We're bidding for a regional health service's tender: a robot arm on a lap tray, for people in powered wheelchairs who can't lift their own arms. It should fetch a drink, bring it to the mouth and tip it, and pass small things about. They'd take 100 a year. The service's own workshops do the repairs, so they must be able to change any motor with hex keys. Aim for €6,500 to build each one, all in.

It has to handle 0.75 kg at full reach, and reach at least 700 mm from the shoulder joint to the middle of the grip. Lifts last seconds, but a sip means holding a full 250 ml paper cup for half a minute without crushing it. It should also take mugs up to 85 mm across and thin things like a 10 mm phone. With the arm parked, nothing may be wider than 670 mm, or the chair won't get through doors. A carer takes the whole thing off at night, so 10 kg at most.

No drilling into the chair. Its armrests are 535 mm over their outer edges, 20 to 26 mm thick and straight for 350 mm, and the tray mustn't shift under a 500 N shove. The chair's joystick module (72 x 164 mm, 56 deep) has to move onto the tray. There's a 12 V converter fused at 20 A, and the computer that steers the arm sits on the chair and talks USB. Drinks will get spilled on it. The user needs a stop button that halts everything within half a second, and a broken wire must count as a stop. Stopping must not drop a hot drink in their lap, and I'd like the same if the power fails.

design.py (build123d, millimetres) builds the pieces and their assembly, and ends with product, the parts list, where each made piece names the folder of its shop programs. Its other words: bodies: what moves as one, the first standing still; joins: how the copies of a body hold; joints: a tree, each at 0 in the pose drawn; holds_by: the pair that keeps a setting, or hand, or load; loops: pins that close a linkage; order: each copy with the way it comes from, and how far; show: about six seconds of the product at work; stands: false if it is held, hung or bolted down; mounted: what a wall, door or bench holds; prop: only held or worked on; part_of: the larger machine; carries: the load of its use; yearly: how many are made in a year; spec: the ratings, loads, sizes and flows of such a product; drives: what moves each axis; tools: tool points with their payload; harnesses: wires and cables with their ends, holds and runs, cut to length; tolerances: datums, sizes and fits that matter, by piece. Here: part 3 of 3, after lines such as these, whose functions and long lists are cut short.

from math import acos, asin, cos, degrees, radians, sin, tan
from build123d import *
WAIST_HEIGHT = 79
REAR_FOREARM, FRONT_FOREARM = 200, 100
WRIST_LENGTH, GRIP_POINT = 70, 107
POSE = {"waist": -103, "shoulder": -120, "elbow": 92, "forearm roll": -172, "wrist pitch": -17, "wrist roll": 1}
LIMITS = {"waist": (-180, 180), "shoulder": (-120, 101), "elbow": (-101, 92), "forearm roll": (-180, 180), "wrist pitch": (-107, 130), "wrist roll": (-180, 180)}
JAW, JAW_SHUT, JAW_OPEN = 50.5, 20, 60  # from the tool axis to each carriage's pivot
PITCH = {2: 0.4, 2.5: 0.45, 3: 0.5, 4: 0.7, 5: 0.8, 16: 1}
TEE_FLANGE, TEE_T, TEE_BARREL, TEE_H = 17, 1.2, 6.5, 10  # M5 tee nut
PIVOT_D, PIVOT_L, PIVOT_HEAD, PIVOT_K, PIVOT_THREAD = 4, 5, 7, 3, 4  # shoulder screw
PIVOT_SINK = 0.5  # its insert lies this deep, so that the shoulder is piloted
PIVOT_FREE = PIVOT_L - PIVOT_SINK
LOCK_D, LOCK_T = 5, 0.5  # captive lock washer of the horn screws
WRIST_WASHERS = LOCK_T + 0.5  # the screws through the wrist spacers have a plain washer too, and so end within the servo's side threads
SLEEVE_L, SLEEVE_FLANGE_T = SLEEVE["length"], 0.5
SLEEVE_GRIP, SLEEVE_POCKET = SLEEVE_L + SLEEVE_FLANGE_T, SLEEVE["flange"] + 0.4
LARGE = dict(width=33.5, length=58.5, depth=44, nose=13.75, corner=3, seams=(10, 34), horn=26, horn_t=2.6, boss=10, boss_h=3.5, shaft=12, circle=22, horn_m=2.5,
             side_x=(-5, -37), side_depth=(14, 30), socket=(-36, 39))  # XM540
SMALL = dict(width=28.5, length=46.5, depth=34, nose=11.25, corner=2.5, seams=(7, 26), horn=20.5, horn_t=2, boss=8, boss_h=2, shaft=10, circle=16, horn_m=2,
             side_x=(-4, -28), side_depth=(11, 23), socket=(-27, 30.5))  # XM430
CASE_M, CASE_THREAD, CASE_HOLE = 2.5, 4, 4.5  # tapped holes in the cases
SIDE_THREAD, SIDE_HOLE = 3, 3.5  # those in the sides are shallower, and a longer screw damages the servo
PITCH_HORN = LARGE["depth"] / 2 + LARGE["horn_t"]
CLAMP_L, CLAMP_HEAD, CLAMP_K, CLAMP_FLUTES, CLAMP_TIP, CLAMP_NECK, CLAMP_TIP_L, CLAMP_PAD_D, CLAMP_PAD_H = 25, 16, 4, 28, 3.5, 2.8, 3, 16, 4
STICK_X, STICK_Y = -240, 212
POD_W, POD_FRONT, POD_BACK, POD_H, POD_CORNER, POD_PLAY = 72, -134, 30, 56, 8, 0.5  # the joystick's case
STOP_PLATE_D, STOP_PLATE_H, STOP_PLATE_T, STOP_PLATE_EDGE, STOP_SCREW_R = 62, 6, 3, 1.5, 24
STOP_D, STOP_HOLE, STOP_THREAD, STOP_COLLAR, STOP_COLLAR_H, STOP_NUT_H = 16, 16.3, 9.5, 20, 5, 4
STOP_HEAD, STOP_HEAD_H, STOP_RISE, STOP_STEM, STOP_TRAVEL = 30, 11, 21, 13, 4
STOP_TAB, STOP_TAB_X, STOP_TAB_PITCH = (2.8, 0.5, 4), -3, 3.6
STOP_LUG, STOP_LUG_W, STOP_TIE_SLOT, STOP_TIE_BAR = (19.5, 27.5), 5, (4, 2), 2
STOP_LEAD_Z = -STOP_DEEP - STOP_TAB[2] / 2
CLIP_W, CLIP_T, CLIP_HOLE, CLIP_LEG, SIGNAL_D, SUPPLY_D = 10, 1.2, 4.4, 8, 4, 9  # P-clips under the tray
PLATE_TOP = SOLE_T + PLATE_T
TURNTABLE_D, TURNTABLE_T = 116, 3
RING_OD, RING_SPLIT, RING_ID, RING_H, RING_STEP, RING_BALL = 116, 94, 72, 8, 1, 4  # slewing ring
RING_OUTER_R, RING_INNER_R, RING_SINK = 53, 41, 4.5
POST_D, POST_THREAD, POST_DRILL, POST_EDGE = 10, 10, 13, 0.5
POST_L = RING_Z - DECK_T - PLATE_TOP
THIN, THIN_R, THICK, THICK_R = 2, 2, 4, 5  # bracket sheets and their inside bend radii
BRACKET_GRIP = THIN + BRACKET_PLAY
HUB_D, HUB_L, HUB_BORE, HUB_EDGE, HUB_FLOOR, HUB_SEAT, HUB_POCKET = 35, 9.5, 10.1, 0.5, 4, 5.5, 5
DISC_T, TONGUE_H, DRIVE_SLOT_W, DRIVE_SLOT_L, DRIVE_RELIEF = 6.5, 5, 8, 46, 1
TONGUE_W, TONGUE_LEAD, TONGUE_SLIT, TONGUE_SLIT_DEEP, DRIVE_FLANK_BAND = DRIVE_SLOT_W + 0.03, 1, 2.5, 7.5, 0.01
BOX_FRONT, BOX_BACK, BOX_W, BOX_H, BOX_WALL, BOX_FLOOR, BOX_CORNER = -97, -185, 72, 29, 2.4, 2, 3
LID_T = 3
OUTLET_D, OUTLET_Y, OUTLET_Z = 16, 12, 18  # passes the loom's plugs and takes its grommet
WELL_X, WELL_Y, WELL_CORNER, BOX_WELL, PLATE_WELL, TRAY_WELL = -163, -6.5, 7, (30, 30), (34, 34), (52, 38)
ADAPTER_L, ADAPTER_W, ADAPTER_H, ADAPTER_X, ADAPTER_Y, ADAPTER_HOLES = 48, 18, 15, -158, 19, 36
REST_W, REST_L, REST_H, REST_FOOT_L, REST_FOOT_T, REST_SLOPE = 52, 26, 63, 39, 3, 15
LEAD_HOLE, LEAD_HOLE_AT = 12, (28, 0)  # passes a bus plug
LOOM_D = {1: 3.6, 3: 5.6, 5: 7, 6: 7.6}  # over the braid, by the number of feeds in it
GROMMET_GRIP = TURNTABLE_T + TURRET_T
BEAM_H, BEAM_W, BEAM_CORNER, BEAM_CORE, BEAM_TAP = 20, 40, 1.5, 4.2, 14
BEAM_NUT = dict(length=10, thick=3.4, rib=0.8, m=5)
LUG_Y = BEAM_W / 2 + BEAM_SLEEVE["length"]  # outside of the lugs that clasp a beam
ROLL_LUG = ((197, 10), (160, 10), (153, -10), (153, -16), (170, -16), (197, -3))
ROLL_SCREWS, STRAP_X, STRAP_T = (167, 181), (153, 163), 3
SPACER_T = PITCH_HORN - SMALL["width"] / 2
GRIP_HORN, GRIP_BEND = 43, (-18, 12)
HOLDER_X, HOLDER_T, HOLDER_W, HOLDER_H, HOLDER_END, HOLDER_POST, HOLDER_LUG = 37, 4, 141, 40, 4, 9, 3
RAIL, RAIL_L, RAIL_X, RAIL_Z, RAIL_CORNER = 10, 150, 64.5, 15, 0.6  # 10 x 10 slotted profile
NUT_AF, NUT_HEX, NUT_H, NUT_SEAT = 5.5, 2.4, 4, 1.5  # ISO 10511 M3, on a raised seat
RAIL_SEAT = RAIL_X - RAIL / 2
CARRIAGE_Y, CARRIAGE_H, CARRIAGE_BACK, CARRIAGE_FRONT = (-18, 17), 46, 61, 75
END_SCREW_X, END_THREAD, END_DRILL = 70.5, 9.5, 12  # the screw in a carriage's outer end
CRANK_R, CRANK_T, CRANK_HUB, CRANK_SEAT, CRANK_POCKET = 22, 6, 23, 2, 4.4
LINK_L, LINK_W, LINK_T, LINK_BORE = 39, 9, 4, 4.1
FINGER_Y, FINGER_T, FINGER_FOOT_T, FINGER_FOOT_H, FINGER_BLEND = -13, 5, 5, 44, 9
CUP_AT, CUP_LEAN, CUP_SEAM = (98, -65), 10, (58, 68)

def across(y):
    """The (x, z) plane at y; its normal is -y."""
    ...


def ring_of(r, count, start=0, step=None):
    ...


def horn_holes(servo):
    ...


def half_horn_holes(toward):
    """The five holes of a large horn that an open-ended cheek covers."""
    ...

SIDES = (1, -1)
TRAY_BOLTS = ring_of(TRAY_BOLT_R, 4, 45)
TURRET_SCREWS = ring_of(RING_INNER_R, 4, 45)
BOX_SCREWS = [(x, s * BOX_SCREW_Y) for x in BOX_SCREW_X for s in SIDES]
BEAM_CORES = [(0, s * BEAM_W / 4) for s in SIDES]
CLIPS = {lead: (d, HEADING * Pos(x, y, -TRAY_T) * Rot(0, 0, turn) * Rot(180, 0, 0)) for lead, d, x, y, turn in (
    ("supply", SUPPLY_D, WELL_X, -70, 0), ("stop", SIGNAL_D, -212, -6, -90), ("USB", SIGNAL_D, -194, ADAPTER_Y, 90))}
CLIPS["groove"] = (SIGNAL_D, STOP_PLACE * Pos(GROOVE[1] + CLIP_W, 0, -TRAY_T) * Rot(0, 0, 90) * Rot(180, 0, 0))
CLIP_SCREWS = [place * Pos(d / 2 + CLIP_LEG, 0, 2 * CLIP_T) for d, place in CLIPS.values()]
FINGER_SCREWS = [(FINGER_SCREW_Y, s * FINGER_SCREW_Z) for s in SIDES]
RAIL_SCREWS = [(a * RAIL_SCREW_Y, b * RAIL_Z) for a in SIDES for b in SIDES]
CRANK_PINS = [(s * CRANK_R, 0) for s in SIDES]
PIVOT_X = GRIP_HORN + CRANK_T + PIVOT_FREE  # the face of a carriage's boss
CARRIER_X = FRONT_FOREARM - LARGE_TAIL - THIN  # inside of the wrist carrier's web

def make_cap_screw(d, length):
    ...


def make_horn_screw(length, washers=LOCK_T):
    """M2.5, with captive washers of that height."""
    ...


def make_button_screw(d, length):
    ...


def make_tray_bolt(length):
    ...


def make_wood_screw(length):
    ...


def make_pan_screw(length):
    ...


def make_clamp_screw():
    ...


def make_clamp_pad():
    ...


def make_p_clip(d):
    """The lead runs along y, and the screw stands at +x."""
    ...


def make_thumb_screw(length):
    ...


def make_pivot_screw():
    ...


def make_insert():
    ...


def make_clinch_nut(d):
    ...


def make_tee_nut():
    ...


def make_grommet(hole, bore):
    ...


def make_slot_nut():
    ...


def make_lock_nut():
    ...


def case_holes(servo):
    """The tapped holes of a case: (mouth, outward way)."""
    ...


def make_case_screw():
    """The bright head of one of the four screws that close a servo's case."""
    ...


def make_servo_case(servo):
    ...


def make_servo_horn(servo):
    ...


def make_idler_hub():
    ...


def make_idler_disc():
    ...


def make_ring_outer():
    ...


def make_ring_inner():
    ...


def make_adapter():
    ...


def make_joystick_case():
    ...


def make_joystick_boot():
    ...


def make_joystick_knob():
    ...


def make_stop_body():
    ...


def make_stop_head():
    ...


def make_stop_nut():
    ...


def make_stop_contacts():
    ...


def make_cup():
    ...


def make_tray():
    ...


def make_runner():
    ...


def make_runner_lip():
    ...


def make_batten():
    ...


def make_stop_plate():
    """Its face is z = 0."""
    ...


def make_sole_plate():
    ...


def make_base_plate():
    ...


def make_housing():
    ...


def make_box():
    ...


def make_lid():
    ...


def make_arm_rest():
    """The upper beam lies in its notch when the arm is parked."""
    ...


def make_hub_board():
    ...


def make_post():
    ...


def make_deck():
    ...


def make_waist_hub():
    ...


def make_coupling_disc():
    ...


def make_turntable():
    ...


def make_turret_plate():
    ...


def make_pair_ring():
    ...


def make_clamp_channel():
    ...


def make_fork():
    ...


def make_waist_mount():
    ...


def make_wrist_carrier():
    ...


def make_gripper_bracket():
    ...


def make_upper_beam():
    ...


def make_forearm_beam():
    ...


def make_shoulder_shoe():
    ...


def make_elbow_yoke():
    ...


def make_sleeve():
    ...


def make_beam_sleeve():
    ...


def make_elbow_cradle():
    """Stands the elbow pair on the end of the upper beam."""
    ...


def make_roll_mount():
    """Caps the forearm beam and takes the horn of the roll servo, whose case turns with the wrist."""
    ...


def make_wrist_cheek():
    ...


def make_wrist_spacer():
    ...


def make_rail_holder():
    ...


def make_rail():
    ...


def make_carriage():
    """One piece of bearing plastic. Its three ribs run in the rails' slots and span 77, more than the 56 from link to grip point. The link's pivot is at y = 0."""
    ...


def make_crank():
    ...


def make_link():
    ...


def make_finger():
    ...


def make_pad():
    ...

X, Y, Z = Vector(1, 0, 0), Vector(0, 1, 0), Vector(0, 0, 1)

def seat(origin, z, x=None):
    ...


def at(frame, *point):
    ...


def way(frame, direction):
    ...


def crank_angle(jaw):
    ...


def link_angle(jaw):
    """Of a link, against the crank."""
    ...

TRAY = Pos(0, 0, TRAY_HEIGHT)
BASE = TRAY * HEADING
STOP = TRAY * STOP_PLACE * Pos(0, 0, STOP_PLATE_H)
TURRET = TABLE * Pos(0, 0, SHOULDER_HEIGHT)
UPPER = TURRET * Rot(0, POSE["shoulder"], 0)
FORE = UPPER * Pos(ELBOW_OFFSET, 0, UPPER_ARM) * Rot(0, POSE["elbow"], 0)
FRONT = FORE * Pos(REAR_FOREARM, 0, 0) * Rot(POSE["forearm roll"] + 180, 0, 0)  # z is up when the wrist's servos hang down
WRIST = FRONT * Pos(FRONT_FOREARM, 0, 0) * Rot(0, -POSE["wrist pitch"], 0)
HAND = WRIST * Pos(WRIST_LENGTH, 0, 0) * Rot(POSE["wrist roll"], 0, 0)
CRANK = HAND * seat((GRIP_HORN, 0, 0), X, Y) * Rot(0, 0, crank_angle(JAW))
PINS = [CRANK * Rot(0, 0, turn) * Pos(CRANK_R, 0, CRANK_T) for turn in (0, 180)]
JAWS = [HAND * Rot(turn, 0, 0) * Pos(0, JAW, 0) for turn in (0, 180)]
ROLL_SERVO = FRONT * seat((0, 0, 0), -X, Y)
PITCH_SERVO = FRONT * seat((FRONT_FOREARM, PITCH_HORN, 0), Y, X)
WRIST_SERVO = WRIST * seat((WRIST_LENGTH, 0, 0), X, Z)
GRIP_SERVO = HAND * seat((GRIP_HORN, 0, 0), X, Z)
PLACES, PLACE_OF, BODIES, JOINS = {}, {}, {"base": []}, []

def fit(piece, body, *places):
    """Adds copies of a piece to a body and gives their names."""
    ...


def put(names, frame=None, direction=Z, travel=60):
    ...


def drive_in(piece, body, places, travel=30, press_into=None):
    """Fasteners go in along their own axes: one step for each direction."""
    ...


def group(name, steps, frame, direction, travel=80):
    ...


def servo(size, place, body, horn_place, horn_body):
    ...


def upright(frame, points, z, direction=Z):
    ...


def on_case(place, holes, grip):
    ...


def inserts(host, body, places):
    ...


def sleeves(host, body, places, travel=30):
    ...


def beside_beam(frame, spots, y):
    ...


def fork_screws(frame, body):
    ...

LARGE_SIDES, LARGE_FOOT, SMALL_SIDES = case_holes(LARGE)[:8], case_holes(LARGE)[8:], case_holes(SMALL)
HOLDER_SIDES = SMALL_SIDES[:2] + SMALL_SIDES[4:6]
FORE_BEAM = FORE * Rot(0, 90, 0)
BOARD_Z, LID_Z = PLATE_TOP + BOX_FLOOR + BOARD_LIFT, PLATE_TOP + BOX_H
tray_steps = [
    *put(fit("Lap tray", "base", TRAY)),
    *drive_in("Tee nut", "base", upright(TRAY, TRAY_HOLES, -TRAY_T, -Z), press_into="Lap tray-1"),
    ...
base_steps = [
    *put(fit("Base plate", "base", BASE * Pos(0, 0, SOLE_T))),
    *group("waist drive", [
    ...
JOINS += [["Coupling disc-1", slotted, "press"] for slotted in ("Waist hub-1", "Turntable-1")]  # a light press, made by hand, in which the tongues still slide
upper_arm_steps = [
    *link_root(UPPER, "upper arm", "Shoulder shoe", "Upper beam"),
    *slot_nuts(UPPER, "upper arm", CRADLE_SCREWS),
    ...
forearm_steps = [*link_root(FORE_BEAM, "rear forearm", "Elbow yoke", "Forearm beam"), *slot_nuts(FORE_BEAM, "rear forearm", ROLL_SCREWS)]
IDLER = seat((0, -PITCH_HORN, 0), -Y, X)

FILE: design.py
front_forearm_steps = [
    *put(servo("Large", PITCH_SERVO, "front forearm", WRIST * seat((0, PITCH_HORN, 0), Y, X), "wrist")),
    *put(fit("Idler hub", "front forearm", FRONT * Pos(FRONT_FOREARM, 0, 0) * IDLER) + fit("Idler disc", "wrist", WRIST * IDLER), FRONT, -Y),
    *drive_in("Screw M3x8", "front forearm", [FRONT * Pos(FRONT_FOREARM, 0, 0) * IDLER * Pos(0, 0, THIN)]),
    *put(fit("Wrist carrier", "front forearm", FRONT * seat((CARRIER_X, 0, 0), -X, Y)), FRONT, -X),
    *drive_in("Screw M2.5x5", "front forearm", on_case(PITCH_SERVO, LARGE_FOOT, THIN), 50),
    *put(servo("Large", ROLL_SERVO, "front forearm", FORE * seat((REAR_FOREARM, 0, 0), -X, Y), "rear forearm"), FRONT, -X),
    *drive_in("Screw M2.5x5", "front forearm", on_case(ROLL_SERVO, LARGE_SIDES, BRACKET_GRIP)),
    *group("roll mount", [
        *put(fit("Roll mount", "rear forearm", FORE)),
        *drive_in("Beam sleeve", "rear forearm", beside_beam(FORE_BEAM, ROLL_SCREWS, LUG_Y), 10, "Roll mount-1"),
        *sleeves("Roll mount-1", "rear forearm", [FORE * seat((REAR_FOREARM - SLEEVE_L, y, z), -X) for y, z in horn_holes(LARGE)], 20)], FORE, -X),
    *drive_in("Roll horn screw", "rear forearm", [FORE * seat((REAR_FOREARM - SLEEVE_GRIP, y, z), -X) for y, z in horn_holes(LARGE)], 20)]

wrist_steps = put(servo("Small", WRIST_SERVO, "wrist", HAND * seat((0, 0, 0), X, Z), "gripper"))
for side, spacer_y, cheek_y, holes in ((1, PITCH_HORN, PITCH_HORN + THIN, SMALL_SIDES[4:]), (-1, SPACER_T - PITCH_HORN, -PITCH_HORN, SMALL_SIDES[:4])):
    wrist_steps += [*put(fit("Wrist spacer", "wrist", WRIST * across(spacer_y).location), WRIST, Y * side),
                    *put(fit("Wrist cheek", "wrist", WRIST * across(cheek_y).location), WRIST, Y * side),
                    *drive_in("Screw M2.5x16", "wrist", on_case(WRIST_SERVO, holes, SPACER_T + THIN))]
wrist_steps += [*put(fit("Gripper bracket", "gripper", HAND * seat((THIN, 0, 0), X, Z)), HAND, X),
                *drive_in("Screw M2x4", "gripper", [HAND * seat((THIN, y, z), X) for y, z in horn_holes(SMALL)], 40)]

gripper_steps = [
    *put(servo("Small", GRIP_SERVO, "gripper", CRANK, "crank"), HAND, X),
    *drive_in("Screw M2.5x5", "gripper", on_case(GRIP_SERVO, SMALL_SIDES[2:4] + SMALL_SIDES[6:], BRACKET_GRIP), 10),
    *group("rail holder", [
        *put(fit("Rail holder", "gripper", HAND)),
        *sleeves("Rail holder-1", "gripper", on_case(GRIP_SERVO, HOLDER_SIDES, BRACKET_GRIP + SLEEVE_L), 8)], HAND, X),
    *drive_in("Screw M2.5x8", "gripper", on_case(GRIP_SERVO, HOLDER_SIDES, BRACKET_GRIP + SLEEVE_GRIP), 12),
    *put(fit("Crank", "crank", CRANK), HAND, X),
    *drive_in("Screw M2x4", "crank", upright(CRANK, horn_holes(SMALL), CRANK_SEAT))]
JAW_PIVOTS = [jaw * seat((PIVOT_X + PIVOT_SINK, 0, 0), -X) for jaw in JAWS]
slide_steps = put(fit("Rail", "gripper", *[HAND * seat((RAIL_X, 0, s * RAIL_Z), Y, X) for s in SIDES]))
for n, (pin, jaw, pivot) in enumerate(zip(PINS, JAWS, JAW_PIVOTS), 1):
    gripper_steps += [
        *put(fit("Link", f"link {n}", pin * Rot(0, 0, link_angle(JAW)) * Pos(0, 0, (PIVOT_FREE - LINK_T) / 2)), HAND, X),
        *drive_in("Pivot screw", "crank", [pin * Pos(0, 0, -PIVOT_SINK)])]
    carriage_steps = [
        *put(fit("Carriage", f"finger {n}", jaw)),
        *inserts(f"Carriage-{n}", f"finger {n}", [pivot, *[jaw * seat((CARRIAGE_FRONT, y, z), X) for y, z in FINGER_SCREWS]]),
        *drive_in("Screw M4x8", f"finger {n}", [jaw * seat((END_SCREW_X, CARRIAGE_Y[1], 0), Y)])]
    slide_steps += group(f"carriage {n}", carriage_steps, jaw, Y, 90)
gripper_steps += [
    *group("slide", slide_steps, HAND, X),
    *drive_in("Rail screw", "gripper", [HAND * seat((RAIL_SEAT + RAIL, y, z), X) for y, z in RAIL_SCREWS], 50),
    *drive_in("Lock nut", "gripper", [HAND * seat((HOLDER_X - NUT_SEAT, y, z), -X) for y, z in RAIL_SCREWS], 12),
    *[step for n, pivot in enumerate(JAW_PIVOTS, 1) for step in drive_in("Pivot screw", f"finger {n}", [pivot])]]
for n, jaw in enumerate(JAWS, 1):
    gripper_steps += [
        *group(f"finger {n}", [*put(fit("Finger", f"finger {n}", jaw)), *put(fit("Grip pad", f"finger {n}", jaw * across(FINGER_Y).location), jaw, -Y)], HAND, X),
        *drive_in("Screw M3x8", f"finger {n}", [jaw * seat((CARRIAGE_FRONT + FINGER_FOOT_T, y, z), X) for y, z in FINGER_SCREWS])]
    JOINS.append([f"Grip pad-{n}", f"Finger-{n}", "glue"])

CUP = HAND * Pos(CUP_AT[0], 0, CUP_AT[1]) * Rot(0, CUP_LEAN, 0)
ORDER = [
    *tray_steps,
    *put(fit("Sole plate", "base", BASE), BASE),
    *group("base", base_steps, BASE, Z),
    *drive_in("Tray bolt", "base", upright(BASE, TRAY_BOLTS, PLATE_TOP), 40),
    *put([name for d, place in CLIPS.values() for name in fit(f"Cable clip {d}", "base", TRAY * place)], TRAY, -Z),
    *drive_in("Pan screw", "base", [TRAY * place for place in CLIP_SCREWS]),
    *put(fit("Box lid", "base", BASE * Pos(0, 0, LID_Z)), BASE),
    *put(fit("Arm rest", "base", BASE * Pos(0, 0, LID_Z + LID_T)), BASE),
    *drive_in("Thumb screw", "base", upright(BASE, BOX_SCREWS[:2], LID_Z + LID_T + REST_FOOT_T) + upright(BASE, BOX_SCREWS[2:], LID_Z + LID_T)),
    {"group": "upper arm", "steps": upper_arm_steps},
    {"put": ["@upper arm"], "path": [way(UPPER, Z * 10), way(UPPER, X * 80)]},
    *fork_screws(UPPER, "upper arm"),
    *group("rear forearm", forearm_steps, FORE, X, 30),
    *fork_screws(FORE_BEAM, "rear forearm"),
    *group("front forearm", [
        *front_forearm_steps,
        *group("wrist and gripper", wrist_steps + gripper_steps, WRIST, X, 30),
        *drive_in("Cheek screw", "wrist", [WRIST * seat((x, s * (PITCH_HORN + THIN), z), Y * s) for s in SIDES for x, z in half_horn_holes(0)])], FORE, X, 60),
    *drive_in("Roll mount screw", "rear forearm", beside_beam(FORE_BEAM, ROLL_SCREWS, LUG_Y + SLEEVE_FLANGE_T)),
    *put(fit("Paper cup", "gripper", CUP), CUP, Z, 110)]

# ================================================================ wiring
# Supply: 12 V from the chair's 24 V to 12 V converter (fused at 20 A, outside the arm), on AWG12 to the hub's latching 20 A inlet J1.
# Relay K1 (20 A) switches the one 12 V rail. Six feeds leave it, each with a 3 A time-lag fuse, AWG22 wires and 3 A contacts of its own:
#   feed                                       fuse  socket  0.75 kg at full reach
#   waist                                      F1    J2      0.9 A, turning at rated torque
#   left and right shoulder servo              F2 F3 J2      2.7 A each
#   left and right elbow servo                 F4 F5 J4      1.3 A each
#   forearm roll, wrist pitch, roll and grip   F6    J4      1.9 A
# A start takes a servo's stall current (4.4 A, the small ones 2.3 A) for some hundredths of a second, which fuses and contacts ride through.
# Each servo holds its own driver, encoder and temperature sensor, and shuts itself off when blocked or hot.
# Stop: the servos have no brakes, so the button halts the arm and leaves it holding, cup and all. It has two opening contacts (J5):
#   contact A carries the enable of the bus switch U3, and cuts the host off the bus by wire; each servo's bus watchdog then halts it within 20 ms;
#   contact B tells the supervisor U1 (5 V, 10 mA, from U2 and fuse F7), which opens U3 as well and sets each servo's goal to where it stands.
# The supervisor cuts the drives by K1 if a joint still runs 0.3 s after a stop, or if the stopped arm lies on its rest. Its own reset leaves K1 in.
# The carer's isolator is the converter's switch, for use with the arm parked. Unpowered, the arm is not held: K1 shorts the rail through R1, which only slows it.
# Data: the host's USB lead goes to the bus adapter (5 V), whose half-duplex line joins the hub at J3, passes U3 and runs with every feed.
# If the host falls silent, each servo's bus watchdog halts and holds it; if one servo falls silent, the host halts the rest.
# The joystick's cable goes to the chair's controller.
LEAD_R, TRUNK_R, LOOM_R = (LOOM_D[feeds] / 2 + 0.5 for feeds in (1, 3, 5))  # from a face to the middle of a bundle that is tied to it


def socket(copy, frame, direction):
    """The one of a servo's two bus sockets that faces that way."""
    size, place, out = LARGE if copy.startswith("Large") else SMALL, PLACE_OF[copy], way(frame, direction)
    side = round(Vector(out).dot(Vector(way(place, Y))))
    return {"on": copy, "by": "JST EH 3", "at": at(place, size["socket"][0], side * size["width"] / 2, -size["horn_t"] - size["socket"][1]), "out": out, "row": way(place, X),
            "keyed": "all bus sockets are in parallel, so either will do"}


def tie(copy, frame, point, direction):
    return {"tie": copy, "at": at(frame, *point), "along": way(frame, direction)}


def bus_wires(start, end, rail, amps, first=0):
    cores = (("GND", "AWG22", amps), (rail, "AWG22", amps), ("DATA" if rail else "HOST", "AWG26", 0.01))
    return [[net, f"{start}.{first + pin}", f"{end}.{pin}", f"{size} black flex", current] for pin, (net, size, current) in enumerate(cores, 1) if net]


def bus_lead(name, after, amps, start, end, via, cover="braid", rail="+12V_F6"):
    return {"name": name, "after": after, "ends": {"a": start, "b": end}, "runs": [{"via": ["a", *via, "b"], **({"cover": cover} if cover else {})}],
            "wires": bus_wires("a", "b", rail, amps)}


def clip(copy, lead):
    d, place = CLIPS[lead]
    return {"by": copy, "at": at(TRAY * place, 0, 0, d / 2 + CLIP_T), "along": way(place, Y)}


def braided(*via):
    return {"via": list(via), "cover": "braid"}


def outlet(copy):
    return {"by": copy, "at": at(PLACE_OF[copy], 0, 0, -GROMMET_GRIP / 2), "along": way(PLACE_OF[copy], Z)}


POST_TIE = ring_of(RING_OUTER_R - POST_D / 2 - LOOM_R, 1, -45)[0]
TURRET_ON, CLIPS_ON, UPPER_ARM_ON, FOREARM_ON = ({"after": step} for step in ("Waist grommet-1", "Cable clip 4-1", "@upper arm", "@front forearm"))
VOLTS = 12
STOP_CORES = {"PASS": "white", "STOP_A": "brown", "STOP_B": "green", "GND": "yellow"}
FEEDS = (("waist", 0.9), ("shoulder_l", 2.7), ("shoulder_r", 2.7), ("elbow_l", 1.3), ("elbow_r", 1.3), ("wrist", 1.9))
HARNESSES = [
    bus_lead("Adapter lead", "Bus adapter-1", 0.1, {"board": "Hub board-1", "ref": "J3"},
             {"on": "Bus adapter-1", "by": "JST EH 3", "at": at(BASE, ADAPTER_X + ADAPTER_L / 2, ADAPTER_Y, PLATE_TOP + BOX_FLOOR + ADAPTER_H / 2), "out": way(BASE, X), "row": way(BASE, Y)},
             [60, at(BASE, -146, 14, 33), at(BASE, -128, 22, 30), at(BASE, -123, 21, 23)], None, None),
    {"name": "Arm loom", "after": "Bus adapter-1",  # it is laid in the open base, and led outward as the links go on
     "ends": {**{ref: {"board": "Hub board-1", "ref": ref, "keyed": "both sockets have one pin order and like fuses, so either will do"} for ref in ("J2", "J4")},
              "waist": socket("Large servo-1", BASE, -Y),
              "shoulder_l": {**socket("Large servo-2", TURRET, X), **TURRET_ON}, "shoulder_r": {**socket("Large servo-3", TURRET, X), **TURRET_ON},
              "elbow_l": {**socket("Large servo-4", UPPER, -Z), **UPPER_ARM_ON}, "elbow_r": {**socket("Large servo-5", UPPER, -Z), **UPPER_ARM_ON},
              "wrist": {**socket("Large servo-7", FRONT, Z), **FOREARM_ON}},
     "holds": {"box": outlet("Box grommet-1"), "branch": {"at": at(BASE, -50, -19, 17), "along": way(BASE, Vector(0.5, -0.87, 0))},
               "post": tie("Post-4", BASE, (*POST_TIE, 22), Vector(1, 1, 2).normalized()), "table": {**outlet("Waist grommet-1"), **TURRET_ON},
               "root": {**tie("Upper beam-1", UPPER, (BEAM_H / 2 + TRUNK_R, 16, 92), Z), **UPPER_ARM_ON},
               "top": {**tie("Upper beam-1", UPPER, (BEAM_H / 2 + TRUNK_R, 2, 236), Z), **UPPER_ARM_ON},
               "yoke": {**tie("Forearm beam-1", FORE, (84, BEAM_W / 2 + LEAD_R, -5), X), **FOREARM_ON},
               "strap": {**tie("Roll mount-1", FORE, (sum(STRAP_X) / 2, 0, ROLL_LUG[3][1] - LEAD_R), X), **FOREARM_ON}},
     "runs": [["J2", 60, at(BASE, -124, -12, 33), at(BASE, -115, 8, 30), "box"], ["J4", 33, at(BASE, -120, 9, 33), "box"],
              braided("box", 70, at(BASE, -80, 9, 22), at(BASE, -63, 0, 16), "branch"),
              ["branch", 19, "waist"],
              braided("branch", 92, at(BASE, -30, -31, 15), at(BASE, 10, -38, 14), "post"),
              ["post", 132, at(BASE, 42, -10, 36), at(BASE, 32, -12, 50), at(BASE, 16, -28, 50), at(BASE, -3, -29, 58), "table"],
              ["table", 18, "shoulder_l"], ["table", 18, "shoulder_r"],
              braided("table", 234, at(TURRET, 30, 2, -18), at(TURRET, 25, 40, 4), at(TURRET, 0, 61, 14), at(TURRET, -25, 50, 4), at(UPPER, 20, 20, 65), "root", 147, "top"),
              ["top", 50, "elbow_l"], ["top", 50, "elbow_r"],
              braided("top", 200, at(UPPER, 22, 22, 268), at(UPPER, 34, 56, 262), at(FORE, 62, 44, 0), "yoke", 81, at(FORE, 120, 18, -16), "strap", 195,
                      at(FORE, 184, -18, -36), at(FORE, 196, -52, 0), at(FRONT, 10, -34, 36), "wrist")],
     "wires": [wire for n, (end, amps) in enumerate(FEEDS) for wire in bus_wires(("J2", "J4")[n // 3], end, f"+12V_F{n + 1}", amps, 3 * (n % 3))]},
    bus_lead("Wrist link", "Large servo-7", 1.3, socket("Large servo-7", FRONT, -Z), socket("Large servo-6", FRONT, -Z), [38], None),
    bus_lead("Wrist lead", "@wrist and gripper", 1, socket("Large servo-6", FRONT, Z), socket("Small servo-1", WRIST, -Y),
             [120, at(FRONT, 68, -32, 22), at(WRIST, 0, -38, 0), at(WRIST, 24, -28, -28)]),
    bus_lead("Gripper lead", "Small servo-2", 0.5, socket("Small servo-1", WRIST, Y), socket("Small servo-2", HAND, Y),
             [160, at(WRIST, 32, 28, -33), at(WRIST, 40, 50, -32), at(WRIST, 70, 50, -28)]),
    {"name": "Supply lead", "after": "Cable clip 9-1",  # it goes on to the chair's converter, and the USB lead to the host
     "ends": {"hub": {"board": "Hub board-1", "ref": "J1"}, "chair": {"by": "open", "at": at(BASE, WELL_X, -110, -32), "out": way(BASE, Y)}},
     "holds": {"clip": clip("Cable clip 9-1", "supply")}, "runs": [["hub", 72, at(BASE, WELL_X, -30, -31), "clip", 43, "chair"]],
     "wires": [["VIN", "hub.1", "chair.1", "AWG12 red silicone", 11], ["GND", "hub.2", "chair.2", "AWG12 black silicone", 11]]},
    {"name": "Stop lead", "after": "Stop button nut-1",  # it is soldered, sleeved and tied on the bench, and goes into the tray with the switch
     "ends": {"hub": {"board": "Hub board-1", "ref": "J5", "fitted_in_place": True, **CLIPS_ON},
              "button": {"on": "Stop button contacts-1", "by": "solder", "at": at(STOP, STOP_TAB_X + STOP_TAB[0] / 2, 0, STOP_LEAD_Z), "out": way(STOP, X), "row": way(STOP, Y), "pitch": STOP_TAB_PITCH}},
     "holds": {"clip": {**clip("Cable clip 4-1", "stop"), **CLIPS_ON}, "groove": {**clip("Cable clip 4-3", "groove"), **CLIPS_ON},
               "lug": tie("Stop plate-1", STOP, (sum(STOP_LUG) / 2, 0, STOP_LEAD_Z), X)},
     "runs": [["hub", 70, at(BASE, -178, 0, -20), "clip", 71, "groove", 72.5, "lug", 24, "button"]],
     "cables": [{"kind": "4x0.14 cable", "d": SIGNAL_D, "from": "hub", "to": "button",
                 "cores": [[net, str(pin), str(pin), colour, 0.01] for pin, (net, colour) in enumerate(STOP_CORES.items(), 1)]}]},
    {"name": "USB lead", "after": "Cable clip 4-2",
     "ends": {"adapter": {"on": "Bus adapter-1", "by": "micro USB", "at": at(BASE, ADAPTER_X - ADAPTER_L / 2, ADAPTER_Y, PLATE_TOP + BOX_FLOOR + ADAPTER_H / 2), "out": way(BASE, -X), "row": way(BASE, Y)},
              "host": {"by": "open", "at": at(BASE, -150, ADAPTER_Y, -28), "out": way(BASE, -X)}},
     "holds": {"clip": clip("Cable clip 4-2", "USB")}, "runs": [["adapter", 71, at(BASE, -222, ADAPTER_Y, -1), "clip", 46, "host"]],
     "cables": [{"kind": "USB cable", "d": SIGNAL_D, "from": "adapter", "to": "host", "amps": 0.1}]},
    {"name": "Joystick cable", "after": "Joystick case-1",  # it hangs on down to the chair's controller; only its start is drawn
     "ends": {"a": {"on": "Joystick case-1", "by": "lead", "at": at(TRAY, STICK_X + POD_W / 4, STICK_Y + POD_FRONT, -POD_H * 0.6), "out": [0, -1, 0]},
              "b": {"by": "open", "at": at(TRAY, STICK_X, STICK_Y + POD_FRONT - 60, 2 - POD_H), "out": [0.6, 0.8, 0]}},
     "runs": [["a", 72, "b"]], "cables": [{"kind": "4x0.5 cable", "d": 7, "from": "a", "to": "b", "amps": 0.2}]},
]


def copies(name, piece):
    return [place * piece for place in PLACES[name]]


if __name__ == "__main__":
    assembly = Compound(children=[
        *copies("Lap tray", make_tray()),  # Lap tray
        *copies("Runner", make_runner()),  # Runner
        *copies("Runner lip", make_runner_lip()),  # Runner lip
        *copies("Batten", make_batten()),  # Batten
        *copies("Clamp channel", make_clamp_channel()),  # Clamp channel
        *copies("Clamp nut", make_clinch_nut(5)),  # Clamp nut
        *copies("Clamp screw", make_clamp_screw()),  # Clamp screw
        *copies("Clamp pad", make_clamp_pad()),  # Clamp pad
        *copies("Stop plate", make_stop_plate()),  # Stop plate
        *copies("Stop button body", make_stop_body()),  # Stop button body
        *copies("Stop button head", make_stop_head()),  # Stop button head
        *copies("Stop button nut", make_stop_nut()),  # Stop button nut
        *copies("Stop button contacts", make_stop_contacts()),  # Stop button contacts
        *copies("Joystick case", make_joystick_case()),  # Joystick case
        *copies("Joystick boot", make_joystick_boot()),  # Joystick boot
        *copies("Joystick knob", make_joystick_knob()),  # Joystick knob
        *copies("Sole plate", make_sole_plate()),  # Sole plate
        *copies("Base plate", make_base_plate()),  # Base plate
        *copies("Base housing", make_housing()),  # Base housing
        *copies("Electronics box", make_box()),  # Electronics box
        *copies("Box lid", make_lid()),  # Box lid
        *copies("Arm rest", make_arm_rest()),  # Arm rest
        *copies("Hub board", make_hub_board()),  # Hub board
        *copies("Bus adapter", make_adapter()),  # Bus adapter
        *copies("Waist mount", make_waist_mount()),  # Waist mount
        *copies("Post", make_post()),  # Post
        *copies("Bearing deck", make_deck()),  # Bearing deck
        *copies("Slewing outer ring", make_ring_outer()),  # Slewing outer ring
        *copies("Slewing inner ring", make_ring_inner()),  # Slewing inner ring
        *copies("Waist hub", make_waist_hub()),  # Waist hub
        *copies("Coupling disc", make_coupling_disc()),  # Coupling disc
        *copies("Turntable", make_turntable()),  # Turntable
        *copies("Turret plate", make_turret_plate()),  # Turret plate
        *copies("Large servo", make_servo_case(LARGE)),  # Large servo
        *copies("Large horn", make_servo_horn(LARGE)),  # Large horn
        *copies("Large case screw", make_case_screw()),  # Large case screw
        *copies("Small case screw", make_case_screw()),  # Small case screw
        *copies("Small servo", make_servo_case(SMALL)),  # Small servo
        *copies("Small horn", make_servo_horn(SMALL)),  # Small horn
        *copies("Pair ring", make_pair_ring()),  # Pair ring
        *copies("Fork", make_fork()),  # Fork
        *copies("Shoulder shoe", make_shoulder_shoe()),  # Shoulder shoe
        *copies("Upper beam", make_upper_beam()),  # Upper beam
        *copies("Elbow cradle", make_elbow_cradle()),  # Elbow cradle
        *copies("Elbow yoke", make_elbow_yoke()),  # Elbow yoke
        *copies("Forearm beam", make_forearm_beam()),  # Forearm beam
        *copies("Roll mount", make_roll_mount()),  # Roll mount
        *copies("Sleeve", make_sleeve()),  # Sleeve
        *copies("Beam sleeve", make_beam_sleeve()),  # Beam sleeve
        *copies("Wrist carrier", make_wrist_carrier()),  # Wrist carrier
        *copies("Idler hub", make_idler_hub()),  # Idler hub
        *copies("Idler disc", make_idler_disc()),  # Idler disc
        *copies("Wrist cheek", make_wrist_cheek()),  # Wrist cheek
        *copies("Wrist spacer", make_wrist_spacer()),  # Wrist spacer
        *copies("Gripper bracket", make_gripper_bracket()),  # Gripper bracket
        *copies("Rail holder", make_rail_holder()),  # Rail holder
        *copies("Rail", make_rail()),  # Rail
        *copies("Carriage", make_carriage()),  # Carriage
        *copies("Crank", make_crank()),  # Crank
        *copies("Link", make_link()),  # Link
        *copies("Finger", make_finger()),  # Finger
        *copies("Grip pad", make_pad()),  # Grip pad
        *copies("Paper cup", make_cup()),  # Paper cup
        *copies("Box grommet", make_grommet(OUTLET_D, LOOM_D[6])),  # Box grommet
        *copies("Waist grommet", make_grommet(LEAD_HOLE, LOOM_D[5])),  # Waist grommet
        *copies("Cable clip 4", make_p_clip(SIGNAL_D)),  # Cable clip 4
        *copies("Cable clip 9", make_p_clip(SUPPLY_D)),  # Cable clip 9
        *copies("Tee nut", make_tee_nut()),  # Tee nut
        *copies("Slot nut", make_slot_nut()),  # Slot nut
        *copies("Rail screw", make_cap_screw(3, 40)),  # Rail screw
        *copies("Lock nut", make_lock_nut()),  # Lock nut
        *copies("Insert", make_insert()),  # Insert
        *copies("Clinch nut", make_clinch_nut(3)),  # Clinch nut
        *copies("Pivot screw", make_pivot_screw()),  # Pivot screw
        *copies("Thumb screw", make_thumb_screw(10)),  # Thumb screw
        *copies("Tray bolt", make_tray_bolt(25)),  # Tray bolt
        *copies("Beam end screw", make_button_screw(5, 12)),  # Beam end screw
        *copies("Cradle screw", make_button_screw(5, 14)),  # Cradle screw
        *copies("Roll mount screw", make_button_screw(5, 14)),  # Roll mount screw
        *copies("Button screw M2.5x6", make_button_screw(2.5, 6)),  # Button screw M2.5x6
        *copies("Button screw M4x12", make_button_screw(4, 12)),  # Button screw M4x12
        *copies("Runner screw", make_wood_screw(55)),  # Runner screw
        *copies("Batten screw", make_wood_screw(30)),  # Batten screw
        *copies("Channel screw", make_wood_screw(15)),  # Channel screw
        *copies("Stop plate screw", make_wood_screw(20)),  # Stop plate screw
        *copies("Joystick screw", make_wood_screw(16)),  # Joystick screw
        *copies("Pan screw", make_pan_screw(13)),  # Pan screw
        *copies("Screw M2x4", make_cap_screw(2, 4)),  # Screw M2x4
        *copies("Fork screw", make_horn_screw(6)),  # Fork screw
        *copies("Roll horn screw", make_horn_screw(6)),  # Roll horn screw
        *copies("Cheek screw", make_horn_screw(5)),  # Cheek screw
        *copies("Screw M2.5x5", make_cap_screw(2.5, 5)),  # Screw M2.5x5
        *copies("Screw M2.5x6", make_cap_screw(2.5, 6)),  # Screw M2.5x6
        *copies("Screw M2.5x8", make_cap_screw(2.5, 8)),  # Screw M2.5x8
        *copies("Screw M2.5x10", make_cap_screw(2.5, 10)),  # Screw M2.5x10
        *copies("Screw M2.5x16", make_horn_screw(16, WRIST_WASHERS)),  # Screw M2.5x16
        *copies("Screw M3x5", make_cap_screw(3, 5)),  # Screw M3x5
        *copies("Screw M3x8", make_cap_screw(3, 8)),  # Screw M3x8
        *copies("Screw M3x10", make_cap_screw(3, 10)),  # Screw M3x10
        *copies("Screw M4x8", make_cap_screw(4, 8)),  # Screw M4x8
        *copies("Screw M4x14", make_cap_screw(4, 14)),  # Screw M4x14
    ])


# ================================================================ product
def thread(d, start, end, male=False):
    return {"male": male, "d": d, "pitch": PITCH[d], "from": list(start), "to": list(end)}


def made(name, material, finish, **more):
    return {name: {"folder": name.lower().replace(" ", "_"), "material": material, "finish": finish, **more}}


def drive_flanks(points):
    return {"features": [{"at": point, "place": DRIVE_FLANK_BAND} for point in points]}


def horn_threads(size):
    return [thread(size["horn_m"], (x, y, 0), (x, y, -size["horn_t"])) for x, y in horn_holes(size)]


def servo_pieces(name, size, bought, grams, horn_grams, *more):
    holes = [thread(CASE_M, mouth, Vector(mouth) - Vector(out) * (SIDE_THREAD if out[1] else CASE_THREAD)) for mouth, out in case_holes(size)]
    return {f"{name} servo": {"bought": bought, "material": "aluminium", "finish": "#1c1d20 paint", "grams": grams - horn_grams - 1, "threads": [*holes, *more]},
            f"{name} case screw": {"bought": bought, "material": "steel", "finish": "zinc steel", "grams": 0.25},
            f"{name} horn": {"bought": bought, "material": "aluminium", "finish": "aluminium", "grams": horn_grams, "threads": horn_threads(size)}}


def axis(name, on, moves, frame, direction, **more):
    return {"name": name, "type": "hinge", "on": on, "moves": moves, "at": at(frame), "axis": way(frame, direction), "range": [end - POSE[name] for end in LIMITS[name]], **more}


def drive(joint, size, numbers, stall, speed):
    """Peak is stall; rated is the fifth of it that the servos' maker gives for work without end."""
    by = [f"{size} {part}-{numbers[0]}" for part in ("servo", "horn")]
    return {"joint": joint, "by": by, "rated": round(stall * len(numbers) / 5, 2), "peak": stall * len(numbers), "speed": speed, "brake": False}


SHEET, PROFILE, BAR, STEEL = "aluminium 5052-H32", "aluminium 6063-T6", "aluminium 6061-T6", "mild steel S235"
ANODISED, PRINTED = "black anodised", "#1b1b1d plastic"
LARGE_BACK = -LARGE["horn_t"] - LARGE["depth"]
RING = "aluminium ball slewing bearing 72 x 116 x 9"
IDLER_SET = "idler bearing set HN13-I101"
JOYSTICK = "wheelchair joystick module 24 V with keypad"
STOP_BUTTON = "latching red mushroom stop switch, short one-piece body 19.5 deep, panel hole 16, twist release, 2 gold-plated opening contacts 24 V 1 A, solder tabs"
CLAMP = f"knurled clamping screw M5 x {CLAMP_L}, head 16, with clip-on swivel pad 16"
ELBOW_OPEN = {"elbow": -60}
BEAM_THREADS = [thread(5, (x, y, 0), (x, y, BEAM_TAP)) for x, y in BEAM_CORES]

product = {
    "name": "Wheelchair-mounted assistive robot arm",
    "yearly": 100,
    "part_of": "powered wheelchair",
    "stands": False,
    "mounted": ["Runner-1", "Runner-2"],  # the tray lies on the chair's armrests, which the hand screws in the runners' channels clamp
    "pieces": {
        **made("Lap tray", "plywood", "#efecdf paint"),
        **made("Runner", "oak", "oak"),
        **made("Runner lip", "plywood", "oak"),  # oak-faced
        **made("Batten", "oak", "oak"),
        **made("Clamp channel", STEEL, "zinc steel"),
        **made("Stop plate", "PETG", "#f2c200 plastic"),
        **made("Sole plate", "ABS", PRINTED),
        **made("Base plate", SHEET, ANODISED),
        **made("Base housing", "PETG", PRINTED),
        **made("Electronics box", "PETG", PRINTED),
        **made("Box lid", "acrylic", "#26262a plastic"),
        **made("Arm rest", "PETG", PRINTED),
        **made("Hub board", "FR4", "green plastic"),
        **made("Waist mount", SHEET, ANODISED),
        **made("Post", BAR, "aluminium", threads=[thread(4, (0, 0, 0), (0, 0, POST_THREAD)), thread(4, (0, 0, POST_L), (0, 0, POST_L - POST_THREAD))]),
        **made("Bearing deck", SHEET, ANODISED),
        **made("Waist hub", BAR, "aluminium"),
        **made("Coupling disc", "acetal (POM)", PRINTED),
        **made("Turntable", SHEET, ANODISED),
        **made("Turret plate", SHEET, ANODISED),
        **made("Pair ring", BAR, ANODISED),
        **made("Fork", SHEET, ANODISED),
        **made("Shoulder shoe", "PA12", PRINTED),
        **made("Upper beam", PROFILE, ANODISED, threads=BEAM_THREADS),
        **made("Elbow cradle", "PA12", PRINTED),
        **made("Elbow yoke", "PA12", PRINTED),
        **made("Forearm beam", PROFILE, ANODISED, threads=BEAM_THREADS),
        **made("Roll mount", "PA12", PRINTED),
        **made("Sleeve", BAR, "aluminium"),
        **made("Beam sleeve", BAR, ANODISED),
        **made("Wrist carrier", SHEET, ANODISED),
        **made("Wrist cheek", SHEET, ANODISED),
        **made("Wrist spacer", "PA12", PRINTED),
        **made("Gripper bracket", SHEET, ANODISED),
        **made("Rail holder", "PA12", PRINTED),
        **made("Rail", PROFILE, ANODISED),
        # The carriages' acetal is a PTFE-filled bearing grade
        **made("Carriage", "acetal (POM)", PRINTED, threads=[thread(4, (END_SCREW_X, CARRIAGE_Y[1], 0), (END_SCREW_X, CARRIAGE_Y[1] - END_THREAD, 0))]),
        **made("Crank", BAR, ANODISED, threads=[thread(3, (x, y, CRANK_T - PIVOT_SINK), (x, y, 0)) for x, y in CRANK_PINS]),
        **made("Link", "acetal (POM)", PRINTED),
        **made("Finger", "PETG", "#242426 plastic"),
        **made("Grip pad", "foam", "black rubber"),
        **servo_pieces("Large", LARGE, "smart servo Dynamixel XM540-W270-T, 12 V 4.4 A, 10.6 N m, 272.5:1, absolute encoder", 165, 10, thread(3, (0, 0, LARGE_BACK), (0, 0, LARGE_BACK + CASE_HOLE))),
        **servo_pieces("Small", SMALL, "smart servo Dynamixel XM430-W350-T, 12 V 2.3 A, 4.1 N m, 353.5:1, absolute encoder", 82, 5),
        "Idler hub": {"bought": IDLER_SET, "material": "steel", "finish": "blackened steel", "grams": 3},
        "Idler disc": {"bought": IDLER_SET, "material": "aluminium", "finish": "aluminium", "grams": 3, "threads": horn_threads(LARGE)},
        "Slewing outer ring": {"bought": RING, "material": "aluminium", "finish": "aluminium", "grams": 90},
        "Slewing inner ring": {"bought": RING, "material": "aluminium", "finish": "aluminium", "grams": 65,
                               "threads": [thread(4, (x, y, RING_H + RING_STEP), (x, y, RING_STEP)) for x, y in TURRET_SCREWS]},
        "Bus adapter": {"bought": "USB to servo bus adapter U2D2, 5 V", "material": "ABS", "finish": "dark grey plastic", "grams": 9,
                        "threads": [thread(CASE_M, (s * ADAPTER_HOLES / 2, 0, 0), (s * ADAPTER_HOLES / 2, 0, CASE_THREAD)) for s in SIDES]},
        "Joystick case": {"bought": JOYSTICK, "material": "ABS", "finish": "#2c2c2e plastic", "grams": 380},
        "Joystick boot": {"bought": JOYSTICK, "material": "rubber", "finish": "black rubber", "grams": 10},
        "Joystick knob": {"bought": JOYSTICK, "material": "ABS", "finish": "#6fe8a0 plastic", "grams": 10},
        "Stop button body": {"bought": STOP_BUTTON, "material": "PA6", "finish": "black plastic", "grams": 5, "threads": [thread(STOP_D, (0, 0, -STOP_THREAD), (0, 0, -0.5), True)]},
        "Stop button head": {"bought": STOP_BUTTON, "material": "PA6", "finish": "red plastic", "grams": 6},
        "Stop button nut": {"bought": STOP_BUTTON, "material": "PA6", "finish": "grey plastic", "grams": 1.5,
                            "threads": [thread(STOP_D, (0, 0, -STOP_PLATE_T - STOP_NUT_H), (0, 0, -STOP_PLATE_T))]},
        "Stop button contacts": {"bought": STOP_BUTTON, "material": "PA6", "finish": "grey plastic", "grams": 5},
        "Clamp screw": {"bought": CLAMP, "material": "steel", "finish": "blackened steel", "grams": 9, "threads": [thread(5, (0, 0, 0), (0, 0, CLAMP_TIP_L - CLAMP_L), True)]},
        "Clamp pad": {"bought": CLAMP, "material": "acetal (POM)", "finish": "black plastic", "grams": 1},
        **{f"Cable clip {d}": {"bought": f"nylon P-clip {d} mm, 10 wide, M4, black", "material": "PA6", "finish": "black plastic", "grams": 0.6} for d in (SIGNAL_D, SUPPLY_D)},
        "Paper cup": {"bought": "paper cup 250 ml", "material": "card", "finish": "#a9744f paint", "grams": 7, "prop": True},
        "Box grommet": {"bought": "slit rubber grommet, hole 16, panel 6, cable 7.5", "material": "rubber", "finish": "black rubber", "grams": 1},
        "Waist grommet": {"bought": "slit rubber grommet, hole 12, panel 6, cable 7", "material": "rubber", "finish": "black rubber", "grams": 1},
        "Tee nut": {"bought": "tee nut M5 x 10, four prongs, steel", "material": "mild steel", "finish": "zinc steel", "grams": 3, "threads": [thread(5, (0, 0, TEE_T - TEE_H), (0, 0, TEE_T))]},
        "Slot nut": {"bought": "sliding T-slot nut M5 for profile 20, slot 6", "material": "mild steel", "finish": "zinc steel", "grams": 2.2,
                     "threads": [thread(5, (0, 0, BEAM_NUT["rib"]), (0, 0, -BEAM_NUT["thick"]))]},
        "Rail screw": {"bought": "ISO4762 M3x40", "finish": "stainless steel"},
        "Lock nut": {"bought": "ISO10511 M3", "finish": "blackened steel"},
        **{name: {"bought": f"socket cap screw M2.5 x {length} with captive lock washer", "material": "steel", "finish": "blackened steel", "grams": 0.5,
                  "threads": [thread(2.5, (0, 0, 0), (0, 0, LOCK_T - length), True)]} for name, length in (("Fork screw", 6), ("Roll horn screw", 6), ("Cheek screw", 5))},
        "Pivot screw": {"bought": "precision shoulder screw 4 x 5, M3", "material": "stainless steel", "finish": "stainless steel", "grams": 1.4, "threads": [thread(3, (0, 0, 0), (0, 0, -PIVOT_THREAD), True)]},
        "Thumb screw": {"bought": "knurled thumb screw M3 x 10, with collar, head 10", "material": "steel", "finish": "blackened steel", "grams": 3.4, "threads": [thread(3, (0, 0, 0), (0, 0, -10), True)]},
        "Insert": {"bought": "INSERT M3x4"},
        "Clinch nut": {"bought": "CLINCH M3"},
        "Clamp nut": {"bought": "CLINCH M5"},
        "Tray bolt": {"bought": "ISO10642 M5x25", "finish": "blackened steel"},

        "Beam end screw": {"bought": "ISO7380 M5x12", "finish": "blackened steel"},
        "Cradle screw": {"bought": "ISO7380 M5x14", "finish": "blackened steel"},
        "Roll mount screw": {"bought": "ISO7380 M5x14", "finish": "stainless steel"},
        "Button screw M2.5x6": {"bought": "ISO7380 M2.5x6", "finish": "blackened steel"},
        "Button screw M4x12": {"bought": "ISO7380 M4x12", "finish": "blackened steel"},
        "Runner screw": {"bought": "WOOD 3.5x55"},
        "Batten screw": {"bought": "WOOD 3.5x30"},
        "Channel screw": {"bought": "WOOD 3.5x15"},
        "Stop plate screw": {"bought": "WOOD 3.5x20"},
        "Joystick screw": {"bought": "WOOD 3.5x16"},
        "Pan screw": {"bought": "TAPPING 3.5x13"},
        **{name: {"bought": "ISO4762 " + name.split()[1], "finish": "blackened steel"} for name in PLACES if name.startswith("Screw M") and name != "Screw M2.5x16"},
        "Screw M2.5x16": {"bought": "socket cap screw M2.5 x 16 with captive lock washer and plain washer", "material": "steel", "finish": "blackened steel", "grams": 0.9,
                          "threads": [thread(2.5, (0, 0, 0), (0, 0, WRIST_WASHERS - 16), True)]},
    },
    "tolerances": {
        "Waist hub": drive_flanks([[HUB_BORE, s * DRIVE_SLOT_W / 2, (HUB_FLOOR + HUB_L) / 2] for s in SIDES]),
        "Coupling disc": drive_flanks([point for s in SIDES for point in ([s * TONGUE_W / 2, 0, TONGUE_H], [0, s * TONGUE_W / 2, -TONGUE_H])]),
        "Turntable": drive_flanks([[s * DRIVE_SLOT_W / 2, 0, TURNTABLE_T / 2] for s in SIDES]),
    },
    "bodies": BODIES,
    "joins": JOINS,
    "joints": [
        axis("waist", "base", "turret", BASE * Pos(0, 0, WAIST_HEIGHT), Z, after={"shoulder": 30, **ELBOW_OPEN}),
        axis("shoulder", "turret", "upper arm", UPPER, Y),
        axis("elbow", "upper arm", "rear forearm", FORE, Y),
        axis("forearm roll", "rear forearm", "front forearm", FRONT, X, after=ELBOW_OPEN),
        axis("wrist pitch", "front forearm", "wrist", WRIST, -Y, after=ELBOW_OPEN),
        axis("wrist roll", "wrist", "gripper", HAND, X),
        {"name": "grip", "type": "hinge", "on": "gripper", "moves": "crank", "at": at(CRANK), "axis": way(HAND, X), "range": [round(crank_angle(end) - crank_angle(JAW), 1) for end in (JAW_OPEN, JAW_SHUT)]},
        *[{"name": f"crank pin {n}", "type": "hinge", "on": "crank", "moves": f"link {n}", "at": at(pin), "axis": way(HAND, X)} for n, pin in enumerate(PINS, 1)],
        *[{"name": f"finger {n}", "type": "slide", "on": "gripper", "moves": f"finger {n}", "at": at(jaw, RAIL_X, 0, 0), "axis": way(jaw, Y), "range": [JAW_SHUT - JAW, JAW_OPEN - JAW]} for n, jaw in enumerate(JAWS, 1)],
        {"name": "stop", "type": "slide", "on": "base", "moves": "stop button", "at": at(STOP, 0, 0, STOP_RISE), "axis": [0, 0, -1], "range": [0, STOP_TRAVEL],
         "holds_by": ["Stop button body-1", "Stop button head-1"]},
    ],
    "loops": [{"between": [f"link {n}", f"finger {n}"], "at": at(jaw, GRIP_HORN + CRANK_T + PIVOT_FREE / 2, 0, 0), "axis": way(HAND, X)} for n, jaw in enumerate(JAWS, 1)],
    # 0.75 kg at full reach asks 12.9 N m of the shoulder and 6.2 of the elbow: over rated and under peak, a lift of some seconds.
    # The payload is carried within half reach, and between tasks the arm lies on its rest.
    "drives": [
        drive("waist", "Large", [1], 10.6, 180),
        drive("shoulder", "Large", [2, 3], 10.6, 180),
        drive("elbow", "Large", [4, 5], 10.6, 180),
        drive("forearm roll", "Large", [7], 10.6, 180),
        drive("wrist pitch", "Large", [6], 10.6, 180),
        drive("wrist roll", "Small", [1], 4.1, 276),
        drive("grip", "Small", [2], 4.1, 276),  # the host limits its current for each object: 0.35 N m (6 N) on a paper cup, rated on rigid things
    ],
    "tools": [{"on": "Rail holder-1", "at": at(HAND, GRIP_POINT, 0, 0), "payload_kg": 0.75}],
    "harnesses": HARNESSES,
    "order": ORDER,
    "show": [
        {"move": {"shoulder": 60, "elbow": -35, "wrist pitch": 25}, "seconds": 1.2},
        {"move": {"waist": -62, "shoulder": 104, "elbow": -43, "wrist pitch": 62}, "seconds": 1.4},
        {"move": {"forearm roll": 20, "wrist pitch": 30, "wrist roll": -25}, "seconds": 1},
        {"move": {"waist": -10, "shoulder": 120, "forearm roll": -8, "wrist pitch": 77, "wrist roll": -1}, "seconds": 1.2},
        {"move": {"waist": 0, "shoulder": 155.5, "elbow": -33, "wrist pitch": 121.5}, "seconds": 1.2},
        {"move": {"grip": -30}, "seconds": 1},
    ],
    "carries": [{"on": ["Finger-1", "Finger-2"], "newtons": 7.5}],
    "spec": {"grams": 3600 + 4200, "volts": VOLTS,  # the arm, and an estimate for tray, runners and joystick
             "work": [{"drive": "grip", "by": "motor", "out": "finger 1", "travel": JAW_OPEN - JAW_SHUT, "newtons": 12, "rated": 820}]},  # foam pads then hold 2.6 times the payload
}
